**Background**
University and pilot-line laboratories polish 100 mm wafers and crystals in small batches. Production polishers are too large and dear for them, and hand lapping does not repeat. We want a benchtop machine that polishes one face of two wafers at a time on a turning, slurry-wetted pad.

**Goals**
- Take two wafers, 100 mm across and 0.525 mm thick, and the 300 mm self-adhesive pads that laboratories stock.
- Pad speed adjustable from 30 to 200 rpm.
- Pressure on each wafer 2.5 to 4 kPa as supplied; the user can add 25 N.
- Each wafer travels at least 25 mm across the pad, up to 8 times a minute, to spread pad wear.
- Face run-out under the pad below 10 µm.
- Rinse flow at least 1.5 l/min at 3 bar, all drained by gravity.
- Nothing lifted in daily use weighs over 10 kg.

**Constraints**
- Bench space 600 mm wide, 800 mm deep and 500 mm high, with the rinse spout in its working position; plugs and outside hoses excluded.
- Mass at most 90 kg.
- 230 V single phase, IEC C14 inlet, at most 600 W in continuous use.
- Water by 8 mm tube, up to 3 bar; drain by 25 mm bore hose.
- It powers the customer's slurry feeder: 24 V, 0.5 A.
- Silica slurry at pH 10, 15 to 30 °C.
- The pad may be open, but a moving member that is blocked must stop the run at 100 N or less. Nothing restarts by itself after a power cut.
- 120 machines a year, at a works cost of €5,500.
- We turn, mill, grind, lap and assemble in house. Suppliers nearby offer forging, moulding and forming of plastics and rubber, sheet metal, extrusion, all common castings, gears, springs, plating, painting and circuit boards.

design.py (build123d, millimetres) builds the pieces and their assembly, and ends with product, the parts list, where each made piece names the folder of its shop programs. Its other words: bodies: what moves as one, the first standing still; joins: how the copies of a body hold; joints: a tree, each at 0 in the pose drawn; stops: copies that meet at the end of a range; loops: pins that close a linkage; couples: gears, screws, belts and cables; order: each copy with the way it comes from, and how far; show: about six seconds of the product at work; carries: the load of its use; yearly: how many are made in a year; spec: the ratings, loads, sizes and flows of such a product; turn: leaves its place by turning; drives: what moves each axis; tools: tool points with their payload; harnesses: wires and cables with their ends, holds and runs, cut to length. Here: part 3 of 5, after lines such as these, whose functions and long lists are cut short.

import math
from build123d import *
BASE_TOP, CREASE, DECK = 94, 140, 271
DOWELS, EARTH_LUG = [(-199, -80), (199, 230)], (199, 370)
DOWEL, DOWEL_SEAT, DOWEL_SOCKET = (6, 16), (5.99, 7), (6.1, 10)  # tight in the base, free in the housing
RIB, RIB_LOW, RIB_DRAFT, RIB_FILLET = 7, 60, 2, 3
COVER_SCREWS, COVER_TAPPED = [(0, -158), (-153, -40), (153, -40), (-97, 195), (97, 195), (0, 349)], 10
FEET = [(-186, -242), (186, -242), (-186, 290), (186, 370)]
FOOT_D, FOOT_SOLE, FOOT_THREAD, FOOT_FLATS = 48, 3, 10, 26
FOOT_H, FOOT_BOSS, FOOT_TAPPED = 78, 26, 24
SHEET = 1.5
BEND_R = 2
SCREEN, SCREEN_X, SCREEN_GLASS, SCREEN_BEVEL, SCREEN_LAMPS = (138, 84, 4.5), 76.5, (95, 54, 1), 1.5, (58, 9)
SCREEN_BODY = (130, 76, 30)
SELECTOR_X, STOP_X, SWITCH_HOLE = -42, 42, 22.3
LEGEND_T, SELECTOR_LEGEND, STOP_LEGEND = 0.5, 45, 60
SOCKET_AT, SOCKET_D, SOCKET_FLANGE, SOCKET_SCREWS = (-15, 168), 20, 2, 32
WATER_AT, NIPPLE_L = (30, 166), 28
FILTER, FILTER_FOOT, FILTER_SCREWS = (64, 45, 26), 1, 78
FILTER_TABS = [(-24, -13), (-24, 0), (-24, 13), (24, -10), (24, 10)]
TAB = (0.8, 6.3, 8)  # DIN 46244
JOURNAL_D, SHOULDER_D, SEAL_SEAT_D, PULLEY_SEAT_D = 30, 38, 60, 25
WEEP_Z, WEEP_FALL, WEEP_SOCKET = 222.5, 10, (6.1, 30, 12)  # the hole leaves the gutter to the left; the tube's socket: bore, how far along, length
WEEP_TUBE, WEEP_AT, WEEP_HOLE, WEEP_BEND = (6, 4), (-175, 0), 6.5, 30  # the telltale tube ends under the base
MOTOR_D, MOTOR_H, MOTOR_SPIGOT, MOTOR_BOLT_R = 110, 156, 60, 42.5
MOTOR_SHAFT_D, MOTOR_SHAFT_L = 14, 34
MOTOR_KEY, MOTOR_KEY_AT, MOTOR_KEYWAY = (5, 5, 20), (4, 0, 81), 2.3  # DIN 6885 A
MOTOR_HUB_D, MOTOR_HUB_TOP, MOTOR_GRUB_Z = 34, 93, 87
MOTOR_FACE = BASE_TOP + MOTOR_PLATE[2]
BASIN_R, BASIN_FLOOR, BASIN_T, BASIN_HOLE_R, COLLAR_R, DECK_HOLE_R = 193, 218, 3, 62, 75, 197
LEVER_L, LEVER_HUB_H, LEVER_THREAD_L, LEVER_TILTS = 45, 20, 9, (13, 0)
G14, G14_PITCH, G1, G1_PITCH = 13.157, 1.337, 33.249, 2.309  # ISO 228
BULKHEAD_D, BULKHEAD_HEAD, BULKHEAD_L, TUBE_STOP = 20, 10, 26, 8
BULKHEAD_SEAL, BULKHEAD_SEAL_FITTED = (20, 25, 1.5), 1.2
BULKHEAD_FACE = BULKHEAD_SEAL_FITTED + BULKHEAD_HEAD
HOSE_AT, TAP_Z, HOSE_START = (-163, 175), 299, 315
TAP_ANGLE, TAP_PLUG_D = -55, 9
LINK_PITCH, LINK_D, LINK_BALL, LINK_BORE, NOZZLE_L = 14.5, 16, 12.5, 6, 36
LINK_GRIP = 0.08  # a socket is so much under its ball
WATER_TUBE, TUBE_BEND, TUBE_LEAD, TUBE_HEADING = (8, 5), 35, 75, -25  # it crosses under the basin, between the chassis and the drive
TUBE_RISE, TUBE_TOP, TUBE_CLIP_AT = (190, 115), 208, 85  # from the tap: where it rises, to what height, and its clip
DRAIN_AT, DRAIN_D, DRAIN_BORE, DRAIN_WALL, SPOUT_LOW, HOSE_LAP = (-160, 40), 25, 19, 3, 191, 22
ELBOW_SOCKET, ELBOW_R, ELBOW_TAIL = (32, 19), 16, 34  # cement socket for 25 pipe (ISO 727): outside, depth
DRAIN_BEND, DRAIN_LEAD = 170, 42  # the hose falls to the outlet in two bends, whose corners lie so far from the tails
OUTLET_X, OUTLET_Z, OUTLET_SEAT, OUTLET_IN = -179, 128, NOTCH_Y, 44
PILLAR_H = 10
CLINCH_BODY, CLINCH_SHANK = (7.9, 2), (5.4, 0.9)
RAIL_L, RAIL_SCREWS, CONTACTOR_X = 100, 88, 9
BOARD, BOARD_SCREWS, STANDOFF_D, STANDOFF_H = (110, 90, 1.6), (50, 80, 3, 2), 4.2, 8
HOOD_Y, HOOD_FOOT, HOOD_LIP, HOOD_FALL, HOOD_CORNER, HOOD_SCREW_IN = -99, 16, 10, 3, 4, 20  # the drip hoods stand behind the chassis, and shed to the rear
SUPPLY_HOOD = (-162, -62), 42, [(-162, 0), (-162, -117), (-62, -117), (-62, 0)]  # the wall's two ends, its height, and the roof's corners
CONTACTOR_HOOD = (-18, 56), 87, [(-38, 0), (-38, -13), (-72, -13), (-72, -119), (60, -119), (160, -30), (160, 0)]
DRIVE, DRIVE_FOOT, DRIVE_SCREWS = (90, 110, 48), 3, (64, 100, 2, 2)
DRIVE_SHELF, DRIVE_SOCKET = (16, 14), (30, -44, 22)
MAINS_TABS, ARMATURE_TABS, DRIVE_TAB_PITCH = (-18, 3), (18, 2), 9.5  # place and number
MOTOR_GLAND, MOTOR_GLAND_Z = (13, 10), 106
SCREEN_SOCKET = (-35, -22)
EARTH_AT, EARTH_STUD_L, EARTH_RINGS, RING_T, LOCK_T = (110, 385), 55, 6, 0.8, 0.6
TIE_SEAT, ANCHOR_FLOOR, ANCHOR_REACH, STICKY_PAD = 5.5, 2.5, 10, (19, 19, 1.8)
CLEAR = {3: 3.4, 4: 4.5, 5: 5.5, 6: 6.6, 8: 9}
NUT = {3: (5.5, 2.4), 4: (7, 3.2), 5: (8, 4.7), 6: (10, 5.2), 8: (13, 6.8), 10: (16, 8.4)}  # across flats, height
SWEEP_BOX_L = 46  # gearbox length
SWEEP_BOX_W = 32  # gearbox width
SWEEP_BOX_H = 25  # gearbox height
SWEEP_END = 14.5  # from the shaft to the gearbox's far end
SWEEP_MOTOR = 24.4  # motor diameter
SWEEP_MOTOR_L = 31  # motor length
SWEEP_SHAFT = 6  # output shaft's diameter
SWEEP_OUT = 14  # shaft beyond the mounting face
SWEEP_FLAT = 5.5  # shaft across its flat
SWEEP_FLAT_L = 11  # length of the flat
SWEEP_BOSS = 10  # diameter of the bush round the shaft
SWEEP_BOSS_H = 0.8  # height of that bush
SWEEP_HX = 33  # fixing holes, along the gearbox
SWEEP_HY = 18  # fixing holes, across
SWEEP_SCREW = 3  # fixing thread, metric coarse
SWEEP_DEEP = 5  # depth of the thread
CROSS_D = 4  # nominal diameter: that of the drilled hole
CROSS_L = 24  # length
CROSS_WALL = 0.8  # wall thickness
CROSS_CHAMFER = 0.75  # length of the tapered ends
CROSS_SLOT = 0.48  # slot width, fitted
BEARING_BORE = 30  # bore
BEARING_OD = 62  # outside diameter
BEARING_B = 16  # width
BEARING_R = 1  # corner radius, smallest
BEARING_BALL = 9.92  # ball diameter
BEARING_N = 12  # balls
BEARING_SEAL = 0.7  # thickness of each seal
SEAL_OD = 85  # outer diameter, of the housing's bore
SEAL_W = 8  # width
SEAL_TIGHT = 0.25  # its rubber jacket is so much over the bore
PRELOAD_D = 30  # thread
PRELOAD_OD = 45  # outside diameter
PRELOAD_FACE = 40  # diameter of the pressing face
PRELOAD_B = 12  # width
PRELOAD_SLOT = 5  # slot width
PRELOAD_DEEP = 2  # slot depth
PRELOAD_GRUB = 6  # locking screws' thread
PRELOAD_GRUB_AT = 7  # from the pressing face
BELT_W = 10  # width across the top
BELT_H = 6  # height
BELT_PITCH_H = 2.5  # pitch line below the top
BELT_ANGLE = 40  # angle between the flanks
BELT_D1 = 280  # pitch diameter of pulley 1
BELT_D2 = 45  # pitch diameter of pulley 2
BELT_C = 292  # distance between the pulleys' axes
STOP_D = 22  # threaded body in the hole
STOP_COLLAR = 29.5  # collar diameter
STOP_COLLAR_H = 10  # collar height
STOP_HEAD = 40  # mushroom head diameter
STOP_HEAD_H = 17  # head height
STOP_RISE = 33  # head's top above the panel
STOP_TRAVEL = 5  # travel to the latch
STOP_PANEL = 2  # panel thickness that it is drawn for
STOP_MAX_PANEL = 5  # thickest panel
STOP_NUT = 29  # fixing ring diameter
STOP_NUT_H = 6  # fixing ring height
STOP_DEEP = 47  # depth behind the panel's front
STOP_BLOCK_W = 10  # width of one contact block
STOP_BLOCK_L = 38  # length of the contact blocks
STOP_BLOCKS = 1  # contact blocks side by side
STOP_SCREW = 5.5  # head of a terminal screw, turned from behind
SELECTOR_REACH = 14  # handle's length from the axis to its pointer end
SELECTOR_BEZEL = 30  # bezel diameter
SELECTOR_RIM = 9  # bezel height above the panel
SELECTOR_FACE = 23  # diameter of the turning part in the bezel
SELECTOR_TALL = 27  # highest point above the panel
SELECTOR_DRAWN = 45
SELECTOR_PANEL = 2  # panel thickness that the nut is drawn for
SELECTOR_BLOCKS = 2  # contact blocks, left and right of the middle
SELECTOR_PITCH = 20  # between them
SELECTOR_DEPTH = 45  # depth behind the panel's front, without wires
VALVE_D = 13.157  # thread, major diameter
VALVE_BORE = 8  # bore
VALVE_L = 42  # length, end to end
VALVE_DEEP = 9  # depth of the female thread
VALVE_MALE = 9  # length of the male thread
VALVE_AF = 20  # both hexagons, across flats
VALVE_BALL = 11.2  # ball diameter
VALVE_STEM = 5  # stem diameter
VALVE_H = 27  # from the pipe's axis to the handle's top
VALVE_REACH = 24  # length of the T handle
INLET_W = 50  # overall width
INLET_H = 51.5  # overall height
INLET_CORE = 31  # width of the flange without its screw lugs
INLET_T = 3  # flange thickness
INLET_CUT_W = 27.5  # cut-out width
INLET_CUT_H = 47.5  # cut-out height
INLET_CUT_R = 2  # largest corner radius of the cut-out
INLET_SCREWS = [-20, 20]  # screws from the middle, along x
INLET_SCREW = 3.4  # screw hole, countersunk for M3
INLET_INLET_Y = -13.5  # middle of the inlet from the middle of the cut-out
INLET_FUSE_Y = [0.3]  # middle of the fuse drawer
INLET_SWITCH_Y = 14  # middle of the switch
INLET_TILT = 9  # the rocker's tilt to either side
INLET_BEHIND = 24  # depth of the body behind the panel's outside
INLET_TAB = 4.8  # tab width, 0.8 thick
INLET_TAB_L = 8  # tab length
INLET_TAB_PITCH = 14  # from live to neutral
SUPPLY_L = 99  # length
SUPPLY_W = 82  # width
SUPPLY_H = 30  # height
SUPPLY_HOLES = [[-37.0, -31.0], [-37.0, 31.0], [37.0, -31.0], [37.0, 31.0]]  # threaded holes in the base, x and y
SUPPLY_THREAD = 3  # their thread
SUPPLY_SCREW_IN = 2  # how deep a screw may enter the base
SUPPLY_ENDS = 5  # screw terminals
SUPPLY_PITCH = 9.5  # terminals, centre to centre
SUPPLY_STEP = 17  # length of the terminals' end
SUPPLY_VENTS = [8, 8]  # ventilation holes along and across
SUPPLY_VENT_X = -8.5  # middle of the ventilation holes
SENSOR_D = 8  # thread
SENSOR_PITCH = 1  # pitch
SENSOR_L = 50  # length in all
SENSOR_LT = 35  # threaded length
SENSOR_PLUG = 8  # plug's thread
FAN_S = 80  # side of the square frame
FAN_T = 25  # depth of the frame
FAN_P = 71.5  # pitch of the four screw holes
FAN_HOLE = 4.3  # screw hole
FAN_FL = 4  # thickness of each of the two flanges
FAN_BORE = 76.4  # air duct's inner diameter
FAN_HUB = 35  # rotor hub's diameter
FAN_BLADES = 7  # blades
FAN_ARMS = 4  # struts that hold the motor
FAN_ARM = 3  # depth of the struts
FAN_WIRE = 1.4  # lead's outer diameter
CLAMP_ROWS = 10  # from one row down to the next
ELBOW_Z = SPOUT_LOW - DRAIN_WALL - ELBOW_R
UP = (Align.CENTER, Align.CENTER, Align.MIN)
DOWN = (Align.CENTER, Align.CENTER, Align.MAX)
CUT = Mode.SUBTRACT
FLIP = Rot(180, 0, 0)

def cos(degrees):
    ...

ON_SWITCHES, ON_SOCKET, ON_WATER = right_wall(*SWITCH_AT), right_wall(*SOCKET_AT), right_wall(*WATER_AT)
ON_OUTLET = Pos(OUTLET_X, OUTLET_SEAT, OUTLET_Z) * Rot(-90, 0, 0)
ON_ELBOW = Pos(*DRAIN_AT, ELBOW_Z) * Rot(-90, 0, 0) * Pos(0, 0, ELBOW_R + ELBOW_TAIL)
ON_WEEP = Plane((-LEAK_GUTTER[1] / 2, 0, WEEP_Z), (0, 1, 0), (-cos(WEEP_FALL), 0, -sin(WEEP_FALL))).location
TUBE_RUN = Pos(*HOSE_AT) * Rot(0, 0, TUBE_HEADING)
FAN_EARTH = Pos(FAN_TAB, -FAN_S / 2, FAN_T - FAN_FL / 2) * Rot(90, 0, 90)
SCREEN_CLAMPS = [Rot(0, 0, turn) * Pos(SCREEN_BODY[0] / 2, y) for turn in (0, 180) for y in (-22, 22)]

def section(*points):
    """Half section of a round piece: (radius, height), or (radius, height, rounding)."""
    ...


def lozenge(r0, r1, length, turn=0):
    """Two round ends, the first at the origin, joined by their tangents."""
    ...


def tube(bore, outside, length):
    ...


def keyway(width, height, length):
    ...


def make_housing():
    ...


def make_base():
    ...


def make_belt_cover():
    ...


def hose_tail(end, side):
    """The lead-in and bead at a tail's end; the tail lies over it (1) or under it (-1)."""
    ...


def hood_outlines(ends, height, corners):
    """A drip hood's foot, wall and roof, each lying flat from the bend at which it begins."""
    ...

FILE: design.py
def drip_hood(ends, height, corners):
    foot, wall, roof = hood_outlines(ends, height, corners)
    heel = Axis((0, 0, SHEET + BEND_R), (-1, 0, 0))
    eave = Axis((0, -SHEET - 2 * BEND_R, SHEET + BEND_R + height), (1, 0, 0))
    with BuildPart() as hood:
        extrude(foot, SHEET)
        revolve(hood.faces().sort_by(Axis.Y)[0], heel, 90)
        extrude(wall.rotate(heel, 90), SHEET)
        revolve(hood.faces().sort_by(Axis.Z)[-1], eave, 90 - HOOD_FALL)
        extrude((Pos(0, 0, height) * roof.rotate(heel, 90)).rotate(eave, 90 - HOOD_FALL), SHEET)
    return hood.part


def make_supply_hood():
    return drip_hood(*SUPPLY_HOOD)


def make_contactor_hood():  # roofs terminals, contactor and board; the wires pass under its lip
    return drip_hood(*CONTACTOR_HOOD)


def make_control_board():
    with BuildPart() as board:
        with BuildSketch():
            Rectangle(*BOARD[:2])
            with GridLocations(*BOARD_SCREWS):
                Circle(3.2 / 2, mode=CUT)
        extrude(amount=BOARD[2])
    return board.part


# Standard parts

CAP_HEAD = {3: (5.5, 2.5), 4: (7, 3), 5: (8.5, 4), 6: (10, 5), 8: (13, 6)}  # diameter, key
LOW_KEY = {3: 2, 4: 2.5, 6: 4, 8: 5}


def hexagon(across, z=0):
    with BuildSketch(Plane.XY.offset(z)) as outline:
        RegularPolygon(across / 2, 6, major_radius=False)
    return outline.sketch


def shank(d, length):
    return [(0, -length), (0.4 * d, -length), (d / 2, 0.1 * d - length)]


def cap_screw(d, length):
    head, socket = CAP_HEAD[d]
    with BuildPart() as screw:
        revolve(section(*shank(d, length), (d / 2, 0), (head / 2, 0), (head / 2, 0.9 * d), (head / 2 - 0.1 * d, d), (0, d)), Axis.Z)
        extrude(hexagon(socket, d), -0.55 * d, mode=CUT)
    return screw.part


def button_screw(d, length):
    with BuildPart() as screw:
        with BuildSketch(Plane.XZ):
            with BuildLine():
                Polyline((0.4 * d, 0.55 * d), (0, 0.55 * d), *shank(d, length), (d / 2, 0), (0.95 * d, 0), (0.95 * d, 0.08 * d))
                RadiusArc((0.4 * d, 0.55 * d), (0.95 * d, 0.08 * d), 1.1 * d)
            make_face()
        revolve(axis=Axis.Z)
        extrude(hexagon(LOW_KEY[d], 0.55 * d), -0.35 * d, mode=CUT)
    return screw.part


def sunk_screw(d, length):
    with BuildPart() as screw:
        revolve(section(*shank(d, length), (d / 2, -0.62 * d), (1.12 * d, 0), (0, 0)), Axis.Z)
        extrude(hexagon(LOW_KEY[d]), -0.44 * d, mode=CUT)
    return screw.part


def set_screw(d, length):
    with BuildPart() as screw:
        revolve(section(*shank(d, length), (d / 2, 0), (0, 0)), Axis.Z)
        extrude(hexagon(d / 2), -d / 2, mode=CUT)
    return screw.part


def nut(d, size=None):
    across, height = size or NUT[d]
    corner, land = 0.58 * across, min(0.12 * height, 0.05 * across)
    with BuildPart() as piece:
        revolve(section((d / 2, 0), (across / 2 - 0.1, 0), (corner, land), (corner, height - land), (across / 2 - 0.1, height), (d / 2, height)), Axis.Z)
        extrude(hexagon(across), height, mode=Mode.INTERSECT)
    return piece.part


def hexagon_bolt(d, length, head):
    with BuildPart() as bolt:
        add(nut(d, (NUT[d][0], head)))
        revolve(section(*shank(d, length), (d / 2, head), (0, head)), Axis.Z)
    return bolt.part


def toothed_washer(d):
    """DIN 6798 A, pressed flat, down from z = 0."""
    with BuildPart() as washer:
        with BuildSketch():
            Circle(d)
            Circle(d / 2 + 0.15, mode=CUT)
            with PolarLocations(d, 11):
                Rectangle(0.45 * d, 0.15 * d, mode=CUT)
        extrude(amount=-LOCK_T)
    return washer.part


def dowel(d, length):
    with BuildPart() as pin:
        Cylinder(d / 2, length, align=UP)
        chamfer(pin.edges().filter_by(GeomType.CIRCLE), 0.1 * d)
    return pin.part


def make_cross_pin():
    with BuildPart() as pin:
        with Locations((0, 0, -CROSS_L / 2)):
            Cylinder(CROSS_D / 2, CROSS_L)
            chamfer(pin.edges().filter_by(GeomType.CIRCLE), CROSS_CHAMFER, 0.5 * CROSS_WALL)
            Cylinder(CROSS_D / 2 - CROSS_WALL, CROSS_L, mode=CUT)
        with Locations((0, -CROSS_D / 2, -CROSS_L / 2)):
            Box(CROSS_SLOT, CROSS_D, CROSS_L, mode=CUT)
    return pin.part


def clinch_nut():
    """M4, its shank down from z = 0."""
    (body, height), (neck, depth) = CLINCH_BODY, CLINCH_SHANK
    with BuildPart() as piece:
        revolve(section((4 / 2, -depth), (neck / 2, -depth), (neck / 2, 0), (body / 2, 0), (body / 2, height), (4 / 2, height)), Axis.Z)
    return piece.part


def stud(d, length):
    with BuildPart() as rod:
        revolve(section(*shank(d, length), (d / 2, 0), (0, 0)), Axis.Z)
    return rod.part


def o_ring(bore, cord):
    with BuildPart() as ring:
        Torus((bore + cord) / 2, cord / 2)
    return ring.part


def inner_ring(bore, outside, width):
    return tube(bore, bore + 0.32 * (outside - bore), width)


def outer_ring(bore, outside, width):
    return tube(bore + 0.35 * (outside - bore), outside, width)


# Bought units


def make_foot():
    r, stem = FOOT_D / 2, FOOT_THREAD / 2
    with BuildPart() as foot:
        revolve(section((0, FOOT_SOLE), (r, FOOT_SOLE), (r, 14.5, 7), (14, 17.5), (13, 23, 2), (9, 24), (8, FOOT_FLATS), (stem, FOOT_FLATS),
                        (stem, FOOT_H - 1), (stem - 1, FOOT_H), (0, FOOT_H)), Axis.Z)
        with Locations((0, 0, FOOT_FLATS)):  # spanner flats
            add(nut(FOOT_THREAD))
    return foot.part


def make_foot_sole():
    with BuildPart() as sole:
        Cylinder(FOOT_D / 2 - 5, FOOT_SOLE, align=UP)
    return sole.part


def make_touch_panel():
    with BuildPart() as case:
        with BuildSketch():
            RectangleRounded(*SCREEN[:2], 2.5)
        extrude(amount=SCREEN[2])
        fillet(case.edges().group_by(Axis.Z)[-1], 1)
        Box(*SCREEN_BODY, align=DOWN)
        with Locations((0, 0, SCREEN[2])):
            Box(*SCREEN_GLASS[:2], SCREEN_BEVEL + SCREEN_GLASS[2], align=DOWN, mode=CUT)
        chamfer(case.faces().sort_by(Axis.Z)[-1].inner_wires()[0].edges(), SCREEN_BEVEL)
        with Locations((SCREEN_LAMPS[0], 0, SCREEN[2])), GridLocations(0, SCREEN_LAMPS[1], 1, 3):
            Cylinder(0.8, 0.5, align=DOWN, mode=CUT)
        with Locations(*SCREEN_CLAMPS):  # the clamps hook in here
            with Locations((0, 0, -12)):
                Box(4, 8, 4, mode=CUT)
        with Locations((*SCREEN_SOCKET, -SCREEN_BODY[2])):  # 4 poles at 3.81
            Box(16.4, 11.4, 6.2, align=UP, mode=CUT)
    return case.part


def make_touch_glass():
    with BuildPart() as glass:
        with Locations((0, 0, SCREEN[2] - SCREEN_BEVEL)):
            Box(*SCREEN_GLASS, align=DOWN)
    return glass.part


def make_touch_panel_clamp():
    with BuildPart() as clamp:
        with Locations((3, 0, -12)):
            Box(10, 8, 4)
        with Locations((4.5, 0, -SHEET)):
            Cylinder(1.5, 18, align=DOWN)
    return clamp.part


def legend(d):
    with BuildPart() as plate:
        with BuildSketch():
            Circle(d / 2)
            Circle(SWITCH_HOLE / 2, mode=CUT)
            Rectangle(3.2, 13, align=(Align.CENTER, Align.MIN), mode=CUT)
        extrude(amount=-LEGEND_T)
    return plate.part


def make_feeder_socket():
    with BuildPart() as socket:
        with BuildSketch():
            for turn in (90, -90):
                add(lozenge(SOCKET_D / 2 + 3, 4.5, SOCKET_SCREWS / 2, turn))
            with GridLocations(0, SOCKET_SCREWS, 1, 2):
                Circle(CLEAR[3] / 2, mode=CUT)
        extrude(amount=SOCKET_FLANGE)
        Cylinder(SOCKET_D / 2, 26)
        add(tube(SOCKET_D - 6, SOCKET_D - 3.2, 13), mode=CUT)
        with PolarLocations(4.5, 3, 90):  # female contacts, sunk in the insulator, with solder cups behind
            Cylinder(1.25, 13, align=UP, mode=CUT)
            Cylinder(1.25, 18, align=DOWN)
    return socket.part


def make_bulkhead():  # G1/4 female outside, push-in for 8 tube inside
    with BuildPart() as fitting:
        add(nut(G14, (24, BULKHEAD_HEAD)))
        revolve(section((G14 / 2, 0.5), (3, 0.5), (3, -TUBE_STOP), (WATER_TUBE[0] / 2, -TUBE_STOP), (WATER_TUBE[0] / 2, -BULKHEAD_L), (6, -BULKHEAD_L), (6, 4 - BULKHEAD_L),
                        (BULKHEAD_D / 2, 4 - BULKHEAD_L), (BULKHEAD_D / 2, 0.5)), Axis.Z)
    return fitting.part


def make_water_nipple():  # G1/4 male, with a union nut for 8 tube
    with BuildPart() as nipple:
        revolve(section((2.5, -8), (G14 / 2, -8), (G14 / 2, 0), (6, 0), (6, 17), (6.8, 17), (6.8, NIPPLE_L, 2.5), (4, NIPPLE_L), (4, 14), (2.5, 14)), Axis.Z)
        add(nut(10, (17, 6)))
    return nipple.part


def link_socket():
    """Grips the ball before it; the funnel keeps the bore open in a bend."""
    with BuildPart() as socket:
        Sphere((LINK_BALL - LINK_GRIP) / 2)
        with Locations((0, 0, 3)):
            Cone(5.4, LINK_BORE / 2 - 0.2, 6, align=UP)
    return socket.part


def make_hose_link():
    with BuildPart() as link:
        with BuildSketch(Plane.XZ):
            Polygon((0, -2), (LINK_D / 2 - 0.4, -2), (LINK_D / 2, 0), (LINK_D / 2 - 0.6, 3), (4.1, 9.7), (0, 9.7), align=None)
            with Locations((0, LINK_PITCH)):
                Circle(LINK_BALL / 2)
            split(bisect_by=Plane.YZ.offset(LINK_BORE / 2))
        revolve(axis=Axis.Z)
        add(link_socket(), mode=CUT)
    return link.part


def make_nozzle():
    with BuildPart() as nozzle:
        revolve(section((LINK_BORE / 2, -2), (LINK_D / 2 - 0.2, -2), (LINK_D / 2 - 0.2, 4, 4), (5.8, 9, 4), (5, NOZZLE_L), (LINK_BORE / 2, NOZZLE_L)), Axis.Z)
        add(link_socket(), mode=CUT)
    return nozzle.part


def make_tap():
    seat, ball = DECK + BULKHEAD_FACE - TAP_Z, HOSE_START - TAP_Z
    with BuildPart() as tap:
        revolve(section((0, seat - 9), (G14 / 2, seat - 9), (G14 / 2, seat), (6, seat), (6, -7), (7.5, -5), (7.5, 5), (4.1, ball - 4.8), (0, ball - 4.8)), Axis.Z)
        extrude(hexagon(16, seat), 5)
        with Locations((0, 0, ball)):
            Sphere(LINK_BALL / 2)
        Cylinder(6.5, 17, rotation=(0, 90, 0))
        Cylinder(TAP_PLUG_D / 2, 17, rotation=(0, 90, 0), mode=CUT)
        Cylinder(LINK_BORE / 2, 80, mode=CUT)
    return tap.part


def make_tap_handle():
    with BuildPart() as handle:
        with Locations(Rot(0, 90, 0)):
            Cylinder(TAP_PLUG_D / 2, 20)
            with Locations((0, 0, -8.6)):
                Cylinder(5.5, 2, align=DOWN)
            with Locations((0, 0, 8.6)):
                Cylinder(7.5, 3, align=UP)
        with BuildSketch(Plane.YZ.offset(11)):
            SlotOverall(17, 4, rotation=90)
        extrude(amount=7)
        Cylinder(LINK_BORE / 2, 20, mode=CUT)
    return handle.part


def hose(points, bend, outside, bore):
    with BuildPart() as piece:
        with BuildLine() as way:
            FilletPolyline(*points, radius=bend)
        with BuildSketch(Plane(points[0], z_dir=Vector(points[1]) - Vector(points[0]))):
            Circle(outside / 2)
            Circle(bore / 2, mode=CUT)
        sweep(path=way.wire())
    return piece.part


def make_water_tube():
    stop = TUBE_STOP - BULKHEAD_SEAL_FITTED
    start, lead = ((ON_WATER * Pos(0, 0, -depth)).position for depth in (stop, TUBE_LEAD))
    run = [(TUBE_RISE[0], lead.Z), (TUBE_RISE[1], TUBE_TOP), (0, TUBE_TOP), (0, DECK - stop)]
    return hose([start, lead, *[(TUBE_RUN * Pos(along, 0, z)).position for along, z in run]], TUBE_BEND, *WATER_TUBE)


def make_telltale_tube():
    reach = (ON_WEEP.position.X - WEEP_AT[0]) / cos(WEEP_FALL)
    return hose([*[(ON_WEEP * Pos(0, 0, along)).position for along in (WEEP_SOCKET[1], reach)], (*WEEP_AT, RIB_LOW)], WEEP_BEND, *WEEP_TUBE)


def make_tube_clip():
    r, height = WATER_TUBE[0] / 2, BASIN_FLOOR - BASIN_T - TUBE_TOP
    with BuildPart() as clip:
        Box(*STICKY_PAD, align=UP)
        with BuildSketch(Plane.YZ):
            Rectangle(r, height, align=(Align.CENTER, Align.MIN))
            with Locations((0, height)):
                Circle(r + 1.2)
                Circle(r, mode=CUT)
                Rectangle(1.7 * r, 2 * r, align=(Align.CENTER, Align.MIN), mode=CUT)
        extrude(amount=5, both=True)
    return clip.part


def make_drain_elbow():
    r, bore, (outside, depth), low = DRAIN_D / 2, DRAIN_BORE / 2, ELBOW_SOCKET, ELBOW_Z + ELBOW_R
    with BuildPart() as tail:
        revolve(section((bore, 0), (r, 0), *hose_tail(ELBOW_TAIL, -1)), Axis.Z)
    with BuildPart() as elbow:
        revolve(section((bore, low), (r, low), (outside / 2, SPOUT_LOW), (outside / 2, SPOUT_LOW + depth), (r, SPOUT_LOW + depth), (r, SPOUT_LOW), (bore, SPOUT_LOW)), Axis.Z)
        revolve(elbow.faces().sort_by(Axis.Z)[0], Axis((0, ELBOW_R, low), (1, 0, 0)), 90)
        with Locations(Pos(0, ELBOW_R, ELBOW_Z) * Rot(-90, 0, 0)):
            add(tail.part)
    return elbow.part


def make_drain_hose():
    places = [*[ON_ELBOW * Pos(0, 0, z) for z in (-HOSE_LAP, DRAIN_LEAD)], *[ON_OUTLET * Pos(0, 0, z - OUTLET_IN) for z in (-DRAIN_LEAD, HOSE_LAP)]]
    return hose([place.position for place in places], DRAIN_BEND, DRAIN_D + 2 * DRAIN_WALL, DRAIN_D)


def make_hose_clip():
    d = DRAIN_D + 2 * DRAIN_WALL
    with BuildPart() as clip:
        add(tube(d, d + 1.4, 9))
        with Locations((d / 2 + 4.3, 0, 4.5)):
            Cylinder(4, 18, rotation=(90, 0, 0))
    return clip.part


def make_clamp_lever():
    with BuildPart() as lever:
        for x, z, width, thick in ((0, 13, 10, 7), (LEVER_L, 24, 6.5, 5)):
            with BuildSketch(Plane((x, 0, z), (0, 1, 0), (1, 0, 0))):
                RectangleRounded(width, thick, 1.8)
        loft()
        revolve(section((0, 0), (5, 0), (5, 4), (7, 4), (6.2, LEVER_HUB_H, 1.5), (0, LEVER_HUB_H)), Axis.Z)
        Cylinder(5 / 2, LEVER_THREAD_L, align=UP, mode=CUT)
        with Locations(Pos(0, 0, LEVER_HUB_H) * FLIP):  # the handle lifts against this screw, and is set to lock near level
            add(tube(7, 8, 2), mode=CUT)
        extrude(hexagon(3, LEVER_HUB_H), -2, mode=CUT)
    return lever.part

def make_main_motor_case():
    r, bore = MOTOR_D / 2, MOTOR_SHAFT_D / 2 + 0.55
    with BuildPart() as case:
        revolve(section((bore, -3), (MOTOR_SPIGOT / 2, -3), (MOTOR_SPIGOT / 2, 0), (r, 0), (r, 16), (r - 2, 16), (r - 2, MOTOR_H - 38), (r, MOTOR_H - 38), (r, MOTOR_H, 8), (0, MOTOR_H), (0, 40), (bore, 40)), Axis.Z)
        with Locations((0, 0, MOTOR_H - 22)):  # brush caps
            Cylinder(10, MOTOR_D + 12, rotation=(0, 90, 0))
        with Locations((r, 0, MOTOR_GLAND_Z)):  # the leads' grommet
            Cylinder(MOTOR_GLAND[0] / 2, 2 * MOTOR_GLAND[1], rotation=(0, 90, 0))
        with PolarLocations(MOTOR_BOLT_R, 4, 45):
            Cylinder(6 / 2, 12, align=UP, mode=CUT)
    return case.part


def make_main_motor_shaft():
    r, end = MOTOR_SHAFT_D / 2, MOTOR_FACE - MOTOR_SHAFT_L
    with BuildPart() as shaft:
        revolve(section((0, end), (r - 0.5, end), (r, end + 0.5), (r, MOTOR_HUB_TOP), (r + 0.5, MOTOR_HUB_TOP), (r + 0.5, MOTOR_FACE + 40), (0, MOTOR_FACE + 40)), Axis.Z)
        with Locations(MOTOR_KEY_AT):
            add(keyway(*MOTOR_KEY), mode=CUT)
    return shaft.part


def make_motor_drive():
    (width, length, height), (shelf, shelf_h), body = DRIVE, DRIVE_SHELF, -2 * DRIVE_SOCKET[1]
    with BuildPart() as drive:
        Box(width, length, DRIVE_FOOT, align=UP)
        Box(width, body, shelf_h, align=UP)
        with Locations((shelf / 2, 0)):
            Box(width - shelf, body, height, align=UP)
        with Locations((shelf / 2, 0, height)), GridLocations(8, 0, 9, 1):  # cooling fins
            Box(5.5, body, 14, align=DOWN, mode=CUT)
        for y, count in (MAINS_TABS, ARMATURE_TABS):
            with Locations(((shelf - width) / 2, y, shelf_h)), GridLocations(0, DRIVE_TAB_PITCH, 1, count):
                Box(*TAB, align=UP)
        with Locations(DRIVE_SOCKET):  # speed input, 2 poles at 3.81
            Box(8.8, 12.4, 11.4, mode=CUT)
        with GridLocations(*DRIVE_SCREWS):
            Cylinder(CLEAR[4] / 2, DRIVE_FOOT, align=UP, mode=CUT)
    return drive.part


def make_mains_filter():
    with BuildPart() as can:
        Box(*FILTER, align=UP)
        fillet(can.edges().filter_by(Axis.Z), 3)
        with BuildSketch():
            SlotCenterToCenter(FILTER_SCREWS, 12)
            with GridLocations(FILTER_SCREWS, 0, 2, 1):
                Circle(CLEAR[4] / 2, mode=CUT)
        extrude(amount=FILTER_FOOT)
        with Locations(*[(x, y, FILTER[2]) for x, y in FILTER_TABS]):
            Box(*TAB, align=UP)
    return can.part


def make_rail():  # EN 60715, 35 x 7.5
    with BuildPart() as rail:
        with BuildSketch(Plane.YZ):
            Polygon((0, 0), (13.5, 0), (13.5, 6.5), (17.5, 6.5), (17.5, 7.5), (12.5, 7.5), (12.5, 1), (0, 1), align=None)
            mirror(about=Plane.YZ)
        extrude(amount=RAIL_L / 2, both=True)
        with GridLocations(RAIL_SCREWS, 0, 2, 1):
            Cylinder(CLEAR[4] / 2, 4, mode=CUT)
    return rail.part


def entry_height(shoulder, row):
    return 0.6 * shoulder + 5.5 - row * CLAMP_ROWS


def rail_device(width, height, depth, nose, shoulder, poles, rows):
    """A device for a 35 rail whose face lies at z = 5.5."""
    with BuildPart() as device:
        Box(width, height, shoulder + 5.5, align=UP)
        Box(width, nose, depth + 5.5, align=UP)
        Box(width, 32, 5.5, align=UP, mode=CUT)
        with Locations((0, 0, 5.5)):
            Box(width, 35.2, 1.2, align=DOWN, mode=CUT)
        if poles:
            with Locations(*[(0, 0, entry_height(shoulder, row)) for row in range(rows)]), GridLocations(width / poles, height, poles, 2):
                Box(5, 16, 6, mode=CUT)
            with Locations((0, 0, shoulder + 5.5)), GridLocations(width / poles, (height + nose) / 2, poles, 2):  # the screws' wells
                Cylinder(2.4, 6, align=DOWN, mode=CUT)
    return device.part


def tie_bridge():
    """The wires lie on it along x; the tie passes under it."""
    with BuildPart() as bridge:
        Box(10, 5, TIE_SEAT, align=UP)
        with Locations((0, 0, ANCHOR_FLOOR)):
            Box(5, 5, 1.8, align=UP, mode=CUT)
    return bridge.part


def make_tie_anchor():
    with BuildPart() as anchor:
        with Locations((ANCHOR_REACH / 2, 0)):
            Box(2 * ANCHOR_REACH, 9.5, ANCHOR_FLOOR, align=UP)
        Cylinder(CLEAR[4] / 2, ANCHOR_FLOOR, align=UP, mode=CUT)
        with Locations((ANCHOR_REACH, 0)):
            add(tie_bridge())
    return anchor.part


def make_tie_mount():
    with BuildPart() as pad:
        Box(*STICKY_PAD, align=UP)
        add(tie_bridge())
    return pad.part


def make_sweep_gearbox():
    mid = SWEEP_END - SWEEP_BOX_L / 2
    with BuildPart() as gearbox:
        with Locations((mid, 0, -SWEEP_BOX_H / 2)):
            Box(SWEEP_BOX_L, SWEEP_BOX_W, SWEEP_BOX_H)
        fillet(gearbox.edges().filter_by(Axis.Z), 3)
        with BuildSketch(Plane.XY.offset(-2)):
            with Locations((mid, 0)):
                RectangleRounded(SWEEP_BOX_L, SWEEP_BOX_W, 3)
                RectangleRounded(SWEEP_BOX_L - 0.8, SWEEP_BOX_W - 0.8, 2.6, mode=CUT)
        extrude(amount=-0.4, mode=CUT)  # the joint under the cover plate
        with Locations((0, 0, SWEEP_BOSS_H / 2)):
            Cylinder(SWEEP_BOSS / 2, SWEEP_BOSS_H)
        with Locations((0, 0, -SWEEP_BOX_H / 2)):
            Cylinder(SWEEP_SHAFT / 2 + 0.05, 2 * SWEEP_BOX_H, mode=CUT)
        with Locations(*[(mid + x * SWEEP_HX / 2, y * SWEEP_HY / 2, -SWEEP_DEEP / 2) for x in (-1, 1) for y in (-1, 1)]):
            Cylinder(SWEEP_SCREW / 2, SWEEP_DEEP, mode=CUT)
    return gearbox.part


def make_sweep_motor():
    back = SWEEP_END - SWEEP_BOX_L - SWEEP_MOTOR_L
    with BuildPart() as motor:
        with Locations(Location((back + SWEEP_MOTOR_L / 2, 0, -SWEEP_BOX_H / 2), (0, 90, 0))):
            Cylinder(SWEEP_MOTOR / 2, SWEEP_MOTOR_L)
        fillet(motor.faces().sort_by(Axis.X)[0].edges(), 1.5)
        with Locations(Location((back - 1.2, 0, -SWEEP_BOX_H / 2), (0, 90, 0))):
            Cylinder(SWEEP_MOTOR * 0.2, 2.4)  # the rear bearing
    return motor.part


def make_sweep_tags():
    back = SWEEP_END - SWEEP_BOX_L - SWEEP_MOTOR_L
    with BuildPart() as tags:
        with Locations((back - 4, SWEEP_MOTOR * 0.33, -SWEEP_BOX_H / 2), (back - 4, -SWEEP_MOTOR * 0.33, -SWEEP_BOX_H / 2)):
            Box(8, 0.5, 2.8)
            Cylinder(0.6, 3, rotation=(90, 0, 0), mode=CUT)
    return tags.part


def make_sweep_shaft():
    with BuildPart() as shaft:
        with Locations((0, 0, (SWEEP_OUT - SWEEP_BOX_H) / 2)):
            Cylinder(SWEEP_SHAFT / 2, SWEEP_OUT + SWEEP_BOX_H)
        chamfer(shaft.edges().filter_by(GeomType.CIRCLE), 0.4)
        with Locations((SWEEP_FLAT, 0, SWEEP_OUT - SWEEP_FLAT_L / 2)):
            Box(SWEEP_SHAFT, SWEEP_SHAFT, SWEEP_FLAT_L, mode=CUT)
    return shaft.part


def make_bearing_outer_ring():
    mean = (BEARING_BORE + BEARING_OD) / 4
    with BuildPart() as ring:
        with BuildSketch(Plane.XZ):  # a high shoulder at the back, relieved at the front
            Polygon((mean + 0.2 * BEARING_BALL, 0), (BEARING_OD / 2, 0), (BEARING_OD / 2, BEARING_B), (mean + 0.47 * BEARING_BALL, BEARING_B), (mean + 0.47 * BEARING_BALL, BEARING_B / 2), (mean + 0.2 * BEARING_BALL, BEARING_B / 2), align=None)
            with Locations((mean, BEARING_B / 2)):
                Circle(0.52 * BEARING_BALL, mode=CUT)
            with Locations((mean + 0.11 * BEARING_BALL, BEARING_B / 2)), GridLocations(0, BEARING_B - BEARING_SEAL - 0.4, 1, 2):  # the two seals
                Rectangle(0.8 * BEARING_BALL, BEARING_SEAL)
        revolve(axis=Axis.Z)
        chamfer(ring.edges().filter_by(GeomType.CIRCLE).group_by(SortBy.RADIUS)[-1], BEARING_R)
    return ring.part


def make_bearing_inner_ring():
    mean = (BEARING_BORE + BEARING_OD) / 4
    with BuildPart() as ring:
        with BuildSketch(Plane.XZ):
            Polygon((BEARING_BORE / 2, 0), (mean - 0.3 * BEARING_BALL, 0), (mean - 0.3 * BEARING_BALL, BEARING_B), (BEARING_BORE / 2, BEARING_B), align=None)
            with Locations((mean, BEARING_B / 2)):  # the cage
                Rectangle(0.24 * BEARING_BALL, 0.86 * BEARING_B)
        revolve(axis=Axis.Z)
        chamfer(ring.edges().filter_by(GeomType.CIRCLE).group_by(SortBy.RADIUS)[0], BEARING_R)
        with Locations((0, 0, BEARING_B / 2)):
            with PolarLocations(mean, BEARING_N):
                Sphere(BEARING_BALL / 2)
    return ring.part


def make_shaft_seal():
    r, h, w = SEAL_SEAT_D / 2, (SEAL_OD + SEAL_TIGHT - SEAL_SEAT_D) / 2, SEAL_W  # h is the room between shaft and housing
    ring = [(0.93, 0), (1, 0.1), (1, 0.9), (0.93, 1), (0.76, 1), (0.72, 0.95), (0.72, 0.28)]
    # the lip touches the shaft at 0.72 of the width: its steep side and its spring face up to the wet, and grease lies between it and the second lip
    lip = [(0.3, 0.28), (0.25, 0.42), (0.3, 0.56), (0.3, 0.76), (0.36, 0.8), (0.36, 0.88), (0.3, 0.95), (0.23, 0.95), (0, 0.72), (0.205, 0.28),
           (0, 0.06), (0.04, 0), (0.2, 0.08), (0.24, 0)]
    with BuildPart() as seal:
        with BuildSketch(Plane.XZ):
            with BuildLine():
                Polyline(*[(r + a * h, b * w) for a, b in ring], *[(r + a * w, b * w) for a, b in lip], close=True)
            make_face()
            with Locations((r + 0.34 * w, 0.66 * w)):
                Circle(0.07 * w)  # the garter spring, in its groove, a little to the air side of the edge
        revolve(axis=Axis.Z)
    return seal.part


def make_preload_nut():
    with BuildPart() as nut:
        Cylinder(PRELOAD_OD / 2, PRELOAD_B, align=UP)
        chamfer(nut.edges().group_by(Axis.Z)[0], (PRELOAD_OD - PRELOAD_FACE) / 2)
        Cylinder(PRELOAD_D / 2, 3 * PRELOAD_B, mode=CUT)
        with PolarLocations(PRELOAD_OD / 2, 4, 45):  # for a KM 6 socket
            Box(2 * PRELOAD_DEEP, PRELOAD_SLOT, 3 * PRELOAD_B, mode=CUT)
        with Locations(*[Rot(0, 0, turn) * Pos(PRELOAD_OD / 2, 0, PRELOAD_GRUB_AT) * Rot(0, 90, 0) for turn in (90, -90)]):
            Cylinder(PRELOAD_GRUB / 2, 2, mode=CUT)  # locking screws, a little sunk
            Cylinder(PRELOAD_GRUB / 4, 4, mode=CUT)
    return nut.part


def make_belt():
    a = math.asin((BELT_D1 - BELT_D2) / 2 / BELT_C)  # slope of the runs
    r1, r2 = BELT_D1 / 2, BELT_D2 / 2
    top1, top2 = (r1 * math.sin(a), r1 * math.cos(a)), (BELT_C + r2 * math.sin(a), r2 * math.cos(a))
    low = BELT_W / 2 - BELT_H * math.tan(math.radians(BELT_ANGLE / 2))  # half the width at the bottom
    up, down = BELT_PITCH_H, BELT_PITCH_H - BELT_H
    with BuildPart() as belt:
        with BuildLine() as pitch_line:
            Line(top1, top2)
            ThreePointArc(top2, (BELT_C + r2, 0), (top2[0], -top2[1]))
            Line((top2[0], -top2[1]), (top1[0], -top1[1]))
            ThreePointArc((top1[0], -top1[1]), (-r1, 0), top1)
        with BuildSketch(Plane(origin=(*top1, 0), x_dir=(math.sin(a), math.cos(a), 0), z_dir=(math.cos(a), -math.sin(a), 0))):
            with BuildLine():  # the section, its top outwards
                Polyline((up, -BELT_W / 2), (up, BELT_W / 2), (down, low), (down, -low), close=True)
            make_face()
        sweep(path=pitch_line.wire())
    return belt.part


def make_stop_body():
    with BuildPart() as body:
        Cylinder(STOP_COLLAR / 2, STOP_COLLAR_H, align=UP)
        fillet(body.edges().group_by(Axis.Z)[-1], 1.2)
        Cylinder(STOP_D / 2, STOP_MAX_PANEL + STOP_NUT_H + 2, rotation=(180, 0, 0), align=UP)
        with Locations((0, 0, STOP_COLLAR_H)):
            Cylinder(0.41 * STOP_D + 0.15, 2 * STOP_TRAVEL + 2, mode=CUT)  # the head's stem slides here
    return body.part


def make_stop_head():
    with BuildPart() as head:
        with Locations((0, 0, STOP_RISE - STOP_HEAD_H / 2)):
            Cylinder(STOP_HEAD / 2, STOP_HEAD_H)
        fillet(head.edges().group_by(Axis.Z)[-1], 0.5 * STOP_HEAD_H)
        fillet(head.edges().group_by(Axis.Z)[0], 1.5)
        with Locations((0, 0, STOP_COLLAR_H - 0.8)):
            Cylinder(0.41 * STOP_D, STOP_RISE - STOP_COLLAR_H - 2, align=UP)
        with BuildSketch(Plane.XY.offset(STOP_RISE)):  # arrows that show the way to turn
            for a in (0, 120, 240):
                SlotArc(CenterArc((0, 0), 0.19 * STOP_HEAD, a, 60), 0.035 * STOP_HEAD)
                with Locations(Location((0.19 * STOP_HEAD * math.cos(math.radians(a)), 0.19 * STOP_HEAD * math.sin(math.radians(a)), 0), (0, 0, a + 30))):
                    RegularPolygon(0.07 * STOP_HEAD, 3)
        extrude(amount=-0.7, mode=CUT)
    return head.part


def make_stop_nut():
    with BuildPart() as nut:
        with Locations((0, 0, -STOP_PANEL - STOP_NUT_H / 2)):
            Cylinder(STOP_NUT / 2, STOP_NUT_H)
            with PolarLocations(STOP_NUT / 2, 12):
                Cylinder(0.05 * STOP_NUT, STOP_NUT_H, mode=CUT)
            Cylinder(STOP_D / 2, STOP_NUT_H, mode=CUT)
    return nut.part


def make_stop_contacts():
    top = -STOP_MAX_PANEL - STOP_NUT_H - 2
    with BuildPart() as contacts:
        with Locations((0, 0, top - 3)):
            Box(STOP_COLLAR, STOP_COLLAR, 6)  # coupling on the body's end
        fillet(contacts.edges().filter_by(Axis.Z), 2)
        with Locations((0, 0, (top - 6 - STOP_DEEP) / 2)):
            with GridLocations(STOP_BLOCK_W, 0, STOP_BLOCKS, 1):
                Box(STOP_BLOCK_W - 0.3, STOP_BLOCK_L, STOP_DEEP + top - 6)
        with GridLocations(STOP_BLOCK_W, STOP_BLOCK_L, STOP_BLOCKS, 2):
            with Locations((0, 0, 8 - STOP_DEEP)):
                Box(4.5, 12, 4.5, mode=CUT)  # the wire goes in at the block's end
        with GridLocations(STOP_BLOCK_W, STOP_BLOCK_L - 10, STOP_BLOCKS, 2):
            with Locations((0, 0, -STOP_DEEP)):
                Cylinder(STOP_SCREW / 2 + 0.5, 6, mode=CUT)
            with Locations((0, 0, 2.2 - STOP_DEEP)):
                Cylinder(STOP_SCREW / 2, 2.4)  # terminal screw, sunk
            with Locations((0, 0, 1 - STOP_DEEP)):
                Box(STOP_SCREW, 1, 1.6, mode=CUT)
    return contacts.part


def make_selector_head():
    with BuildPart() as head:
        with Locations((0, 0, SELECTOR_RIM / 2)):
            Cylinder(SELECTOR_BEZEL / 2, SELECTOR_RIM)
        chamfer(head.edges().group_by(Axis.Z)[-1], 1.5)
        with Locations((0, 0, -8)):
            Cylinder(11, 16)  # M22 barrel through the panel
        with Locations((0, 11.5, -0.4 * SELECTOR_PANEL)):
            Box(3, 2.4, 0.8 * SELECTOR_PANEL)  # lug that sits in the hole's notch
        with Locations((0, 0, SELECTOR_RIM / 2 + 1)):
            Cylinder(SELECTOR_FACE / 2 + 0.15, SELECTOR_RIM - 2, mode=CUT)  # pocket for the turning part
        with Locations((0, 0, -9)):
            Cylinder(8, 14, mode=CUT)
    return head.part


def make_selector_nut():
    with BuildPart() as nut:
        with Locations((0, 0, -SELECTOR_PANEL - 2.5)):
            Cylinder(14.3, 5)
            Cylinder(11, 5, mode=CUT)
            with PolarLocations(14.6, 12):
                Cylinder(1.2, 5, mode=CUT)  # grips for the ring spanner
    return nut.part


def make_selector_handle():
    with BuildPart() as handle:
        with Locations((0, 0, SELECTOR_RIM / 2 + 1.25)):
            Cylinder(SELECTOR_FACE / 2, SELECTOR_RIM - 1.5)
        with BuildSketch(Plane.XY.offset(SELECTOR_RIM + 0.3)):
            with Locations((0, (SELECTOR_REACH - 13) / 2)):
                RectangleRounded(8, SELECTOR_REACH + 13, 3.5)
        extrude(amount=SELECTOR_TALL - SELECTOR_RIM - 0.3, taper=3)
        fillet(handle.edges().group_by(Axis.Z)[-1], 0.8)
        with Locations((0, SELECTOR_REACH / 2 + 1, SELECTOR_TALL)):
            Box(1.6, SELECTOR_REACH - 5, 1, mode=CUT)  # white pointer line
    return handle.part.rotate(Axis.Z, SELECTOR_DRAWN)


def make_selector_contacts():
    deep = SELECTOR_DEPTH - 20
    with BuildPart() as block:
        with Locations((0, 0, -16)):
            Box(30, 34, 8)  # carrier, clamped on the barrel
        with Locations((0, 0, -14)):
            Cylinder(11, 4, mode=CUT)
        with Locations((0, 0, -20 - deep / 2)):
            with GridLocations(SELECTOR_PITCH, 1, SELECTOR_BLOCKS, 1):  # the left block opens at OFF, the right one closes at START
                Box(9.8, 40, deep)
        with Locations((0, 0, -SELECTOR_DEPTH)):
            with GridLocations(SELECTOR_PITCH, 30, SELECTOR_BLOCKS, 2):
                Cylinder(3.3, 8, mode=CUT)
        with Locations((0, 0, -SELECTOR_DEPTH + 3)):
            with GridLocations(SELECTOR_PITCH, 30, SELECTOR_BLOCKS, 2):
                Cylinder(2.9, 2)  # terminal screws
                with Locations((0, 0, -1)):
                    Box(5, 0.8, 1.2, mode=CUT)
        with Locations((0, 0, -SELECTOR_DEPTH + 8)):
            with GridLocations(SELECTOR_PITCH, 40, SELECTOR_BLOCKS, 2):
                Box(5, 8, 4, mode=CUT)  # wire entries
    return block.part


def make_valve_body():
    with BuildPart() as body:
        with BuildSketch(Plane.YZ.offset(VALVE_MALE - VALVE_L / 2)):
            Circle(VALVE_AF / 2 - 0.5)
        extrude(amount=VALVE_L - VALVE_MALE - 1)
        with BuildSketch(Plane.YZ.offset(VALVE_L / 2)):
            RegularPolygon(VALVE_AF / 2, 6, major_radius=False)
        extrude(amount=-VALVE_DEEP - 2)
        with BuildSketch(Plane.YZ.offset(VALVE_MALE - VALVE_L / 2)):  # a second hexagon, to screw the male end in
            RegularPolygon(VALVE_AF / 2, 6, major_radius=False)
        extrude(amount=5)
        with BuildSketch(Plane.YZ.offset(-VALVE_L / 2)):
            Circle(VALVE_D / 2)
        extrude(amount=VALVE_MALE + 1)
        chamfer(body.edges().group_by(Axis.X)[0], 0.06 * VALVE_D)
        Cylinder(VALVE_STEM / 2 + 2.5, 0.62 * VALVE_H, align=UP)  # the stem's neck
        with Locations(Rotation(0, 90, 0)):
            Cylinder(VALVE_BORE / 2, VALVE_L, mode=CUT)
        with Locations(Location(((VALVE_L - VALVE_DEEP) / 2, 0, 0), (0, 90, 0))):
            Cylinder(VALVE_D / 2, VALVE_DEEP, mode=CUT)
        Sphere(VALVE_BALL / 2 + 0.15, mode=CUT)
        Cylinder(VALVE_STEM / 2 + 0.1, VALVE_H, align=UP, mode=CUT)
        with Locations((0, 0, VALVE_AF / 2)):  # the stem's packing
            add(tube(VALVE_STEM, VALVE_STEM + 2, 4))
    return body.part


def make_valve_handle():
    low = 0.62 * VALVE_H + 0.3
    with BuildPart() as handle:
        Sphere(VALVE_BALL / 2)
        Cylinder(VALVE_STEM / 2, low + 1, align=UP)
        with Locations(Rotation(0, 90, 0)):
            Cylinder(VALVE_BORE / 2, VALVE_L, mode=CUT)
        with BuildSketch(Plane.XY.offset(low)):
            Circle(VALVE_STEM / 2 + 2.5)
            SlotOverall(VALVE_REACH, 5.5)
        extrude(amount=VALVE_H - low)
        fillet(handle.faces().sort_by(Axis.Z)[-1].edges(), 0.8)
        with Locations((0, 0, VALVE_H)):  # the screw that holds it on the stem
            Cylinder(2.2, 2.4, mode=CUT)
            with Locations((0, 0, -0.7)):
                Cylinder(2, 1.2)
                Box(2.6, 0.6, 1.4, mode=CUT)
    return handle.part


def make_mains_inlet():
    floor = INLET_T - 16.5  # the pins stand on it
    with BuildPart() as inlet:
        with BuildSketch():
            RectangleRounded(INLET_CORE, INLET_H, 2)
            for x in INLET_SCREWS:
                with Locations((x, 0)):
                    Circle(INLET_W / 2 - abs(x))
            make_hull()
        extrude(amount=INLET_T)
        with BuildSketch():
            RectangleRounded(INLET_CUT_W - 0.4, INLET_CUT_H - 0.4, INLET_CUT_R + 0.3)
        extrude(amount=-INLET_BEHIND)
        with BuildSketch(Plane.XY.offset(INLET_T)):
            with Locations((0, INLET_INLET_Y)):
                Polygon((-12.3, -8.3), (12.3, -8.3), (12.3, 3.3), (7.3, 8.3), (-7.3, 8.3), (-12.3, 3.3), align=None)
        extrude(amount=-16.5, mode=CUT)
        with Locations((-7, INLET_INLET_Y - 2, floor - 0.5), (7, INLET_INLET_Y - 2, floor - 0.5), (0, INLET_INLET_Y + 2, floor - 0.5)):
            Box(2, 4, 15.5, align=UP)
        with Locations((0, INLET_INLET_Y + 2, -INLET_BEHIND), *[(side * INLET_TAB_PITCH / 2, INLET_SWITCH_Y, -INLET_BEHIND) for side in (-1, 1)]):  # fuse and switch come wired
            Box(0.8, INLET_TAB, 2 * INLET_TAB_L)
        with Locations((0, INLET_SWITCH_Y, INLET_T)):
            Box(19.2, 13, 18, mode=CUT)  # the rocker's well
        for x in INLET_SCREWS:
            with Locations((x, 0, INLET_T)):
                CounterSinkHole(INLET_SCREW / 2, 3.2)
        for y in INLET_FUSE_Y:
            with BuildSketch(Plane.XY.offset(INLET_T)):
                with Locations((0, y)):
                    Rectangle(24, 8)
                    Rectangle(23, 7, mode=CUT)
                with Locations((0, y - 3)):
                    Rectangle(7, 2)  # notch to pull the drawer out
            extrude(amount=-1.5, mode=CUT)
    return inlet.part


def make_inlet_rocker():
    with BuildPart() as rocker:
        with BuildSketch(Plane.XZ):
            Polygon((-8.8, 3.2), (0, 1.8), (8.8, 3.2), (8.2, -3), (-8.2, -3), align=None)
        extrude(amount=6.3, both=True)
    return rocker.part.moved(Location((0, INLET_SWITCH_Y, INLET_T - 1), (0, -INLET_TILT, 0)))


def make_power_supply():
    edge = SUPPLY_L / 2 - SUPPLY_STEP  # the cover ends here, the terminals begin
    side = -SUPPLY_W / 2 + 3 + SUPPLY_ENDS * SUPPLY_PITCH / 2  # middle of the terminals
    with BuildPart() as supply:
        with Locations((-SUPPLY_STEP / 2, 0, 0)):
            Box(SUPPLY_L - SUPPLY_STEP, SUPPLY_W, SUPPLY_H, align=UP)
        Box(SUPPLY_L, SUPPLY_W, 1.5, align=UP)
        with Locations((edge + SUPPLY_STEP / 2 - 1, side, 0)):
            Box(SUPPLY_STEP - 2, SUPPLY_ENDS * SUPPLY_PITCH + 1.5, SUPPLY_H - 13, align=UP)
        with Locations(*[(edge + SUPPLY_STEP / 2 - 1, side + (k - SUPPLY_ENDS / 2) * SUPPLY_PITCH, 0) for k in range(SUPPLY_ENDS + 1)]):
            Box(SUPPLY_STEP - 2, 1.5, SUPPLY_H - 5, align=UP)
        with Locations(*[(edge + SUPPLY_STEP / 2, side + (k + 0.5 - SUPPLY_ENDS / 2) * SUPPLY_PITCH, SUPPLY_H - 13) for k in range(SUPPLY_ENDS)]):
            Cylinder(2, RING_T, align=UP)  # terminal screws
            with Locations((0, 0, RING_T)):
                Cylinder(SUPPLY_PITCH * 0.35, 1.7, align=UP)
        with Locations(*[(edge + SUPPLY_STEP / 2, side + (k + 0.5 - SUPPLY_ENDS / 2) * SUPPLY_PITCH, SUPPLY_H - 10.5) for k in range(SUPPLY_ENDS)]):
            Box(SUPPLY_PITCH * 0.6, 1, 1.6, mode=CUT)
        with Locations(Location((edge, SUPPLY_W / 2 - 5, SUPPLY_H / 2), (0, 90, 0))):
            Cylinder(2.5, 4, align=UP)  # trims the output voltage
        with Locations((SUPPLY_VENT_X, 0, SUPPLY_H)):
            with GridLocations(8, 8, *SUPPLY_VENTS):
                Cylinder(2.5, 2, mode=CUT)
        with Locations(*[(x, y, 0) for x, y in SUPPLY_HOLES]):
            Cylinder(SUPPLY_THREAD / 2, SUPPLY_SCREW_IN, align=UP, mode=CUT)
    return supply.part


def make_supply_cover():
    edge = SUPPLY_L / 2 - SUPPLY_STEP
    with BuildPart() as cover:
        with Locations((edge + 0.3, -SUPPLY_W / 2 + 3 + SUPPLY_ENDS * SUPPLY_PITCH / 2, SUPPLY_H - 0.5)):
            Box(SUPPLY_STEP - 0.3, SUPPLY_ENDS * SUPPLY_PITCH + 1.5, 1.2, align=(Align.MIN, Align.CENTER, Align.MAX))
        with Locations((SUPPLY_L / 2, -SUPPLY_W / 2 + 3 + SUPPLY_ENDS * SUPPLY_PITCH / 2, SUPPLY_H - 0.5)):
            Box(1.2, SUPPLY_ENDS * SUPPLY_PITCH + 1.5, 7, align=(Align.MAX, Align.CENTER, Align.MAX))
    return cover.part


def make_sensor_barrel():
    with BuildPart() as barrel:
        Cylinder(SENSOR_D / 2 - 0.7 * SENSOR_PITCH, SENSOR_L - 9, align=DOWN)
        Cylinder(SENSOR_D / 2, SENSOR_LT, align=DOWN)
        with Locations((0, 0, -SENSOR_L)):
            Cylinder(SENSOR_PLUG / 2, 10, align=UP)
            Cylinder(SENSOR_PLUG / 2 - 1.2, 6, align=UP, mode=CUT)  # the plug's mouth
    return barrel.part


def make_fan_frame():
    with BuildPart() as frame:
        with BuildSketch(Plane.XY, Plane.XY.offset(FAN_T - FAN_FL)):
            RectangleRounded(FAN_S, FAN_S, (FAN_S - FAN_P) * 0.42)
        extrude(amount=FAN_FL)
        with Locations((0, 0, FAN_T / 2)):
            Cylinder(FAN_S / 2 - 0.2, FAN_T)
            Cylinder(FAN_BORE / 2, FAN_T, mode=CUT)
        with Locations((0, 0, FAN_ARM / 2)):
            Cylinder(FAN_HUB / 2, FAN_ARM)  # motor's base, with the circuit board inside
        reach = (FAN_BORE + 1 - FAN_HUB) / 2 + 1
        for k in range(FAN_ARMS):
            with Locations(Location((0, 0, 0), (0, 0, 360 / FAN_ARMS * k - 90)) * Location((FAN_HUB / 2 - 1 + reach / 2, 0, FAN_ARM / 2))):
                Box(reach, 2 * FAN_WIRE + 1.4, FAN_ARM)
        with Locations(*[(x, y, FAN_T / 2) for x in (-FAN_P / 2, FAN_P / 2) for y in (-FAN_P / 2, FAN_P / 2)]):
            Cylinder(FAN_HOLE / 2, FAN_T, mode=CUT)
        with Locations((0, -FAN_HUB / 2 + 1 - FAN_S / 2, FAN_WIRE / 2)):
            Box(2 * FAN_WIRE + 0.1, FAN_S, FAN_WIRE + 0.1, mode=CUT)  # the leads' channel, out through the flange
        with Locations(FAN_EARTH):
            Box(*TAB, align=UP)
    return frame.part


def make_fan_rotor():
    low, high = FAN_ARM + 0.4, FAN_T - 0.5
    tall, tip = high - low - 0.8, FAN_BORE / 2 - 0.012 * FAN_S - 0.1
    with BuildPart() as blade:
        for r, lean in ((FAN_HUB / 2 - 0.6, 48), (tip + 2, 28)):
            c, s = math.cos(math.radians(lean)), math.sin(math.radians(lean))
            half = tall / s / 2 * 0.94
            with BuildSketch(Plane((r, 0, (low + high) / 2), (0, c, s), (1, 0, 0))):
                with BuildLine():
                    ThreePointArc((-half, 0), (0, half * 0.14 + 0.5 + FAN_S / 150), (half, 0))
                    ThreePointArc((half, 0), (0, half * 0.14), (-half, 0))
                make_face()
        loft()
        with Locations((0, 0, (low + high) / 2)):
            Cylinder(tip, high - low, mode=Mode.INTERSECT)
    with BuildPart() as rotor:
        with Locations((0, 0, (low + high) / 2)):
            Cylinder(FAN_HUB / 2, high - low)
        fillet(rotor.edges().group_by(Axis.Z)[-1], FAN_HUB * 0.04)
        for k in range(FAN_BLADES):
            add(blade.part.rotate(Axis.Z, 360 / FAN_BLADES * k))
    return rotor.part


def pillar():
    """Male-female hexagon standoff, M4."""
    with BuildPart() as piece:
        extrude(hexagon(7), PILLAR_H)
        add(stud(4, 8))
        with Locations((0, 0, PILLAR_H)):
            Cylinder(4 / 2, 7.5, align=DOWN, mode=CUT)
    return piece.part


def e_clip():
    """DIN 6799, size 4."""
    with BuildPart() as clip:
        add(tube(4, 9, 0.7))
        Box(5, 3.3, 2, align=(Align.MIN, Align.CENTER, Align.CENTER), mode=CUT)
    return clip.part


def at(piece, *places):
    """Copies of a piece; each argument is a place or a list of places within the one before."""
    frames = [Location()]
    for place in places:
        frames = [frame * inner for frame in frames for inner in (place if isinstance(place, list) else [place])]
    return [frame * piece for frame in frames]


def up(z):
    return Pos(0, 0, z)


def under(z):
    return Pos(0, 0, z) * FLIP


if __name__ == "__main__":
    assembly = Compound(children=[
        Location() * make_base(),  # Base
        *at(make_foot(), [Pos(*foot) for foot in FEET]),  # Foot
        *at(make_foot_sole(), [Pos(*foot) for foot in FEET]),  # Foot sole
        *at(nut(FOOT_THREAD), [Pos(*foot) for foot in FEET], under(RIB_LOW)),  # Foot nut
        up(RIB_LOW - SHEET) * make_belt_cover(),  # Belt cover
        *at(button_screw(4, 10), [Pos(*screw) for screw in COVER_SCREWS], under(RIB_LOW - SHEET)),  # Belt cover screw
        *at(dowel(*DOWEL), [Pos(*pin, BASE_TOP - DOWEL_SEAT[1]) for pin in DOWELS]),  # Housing dowel
        Location() * make_housing(),  # Housing
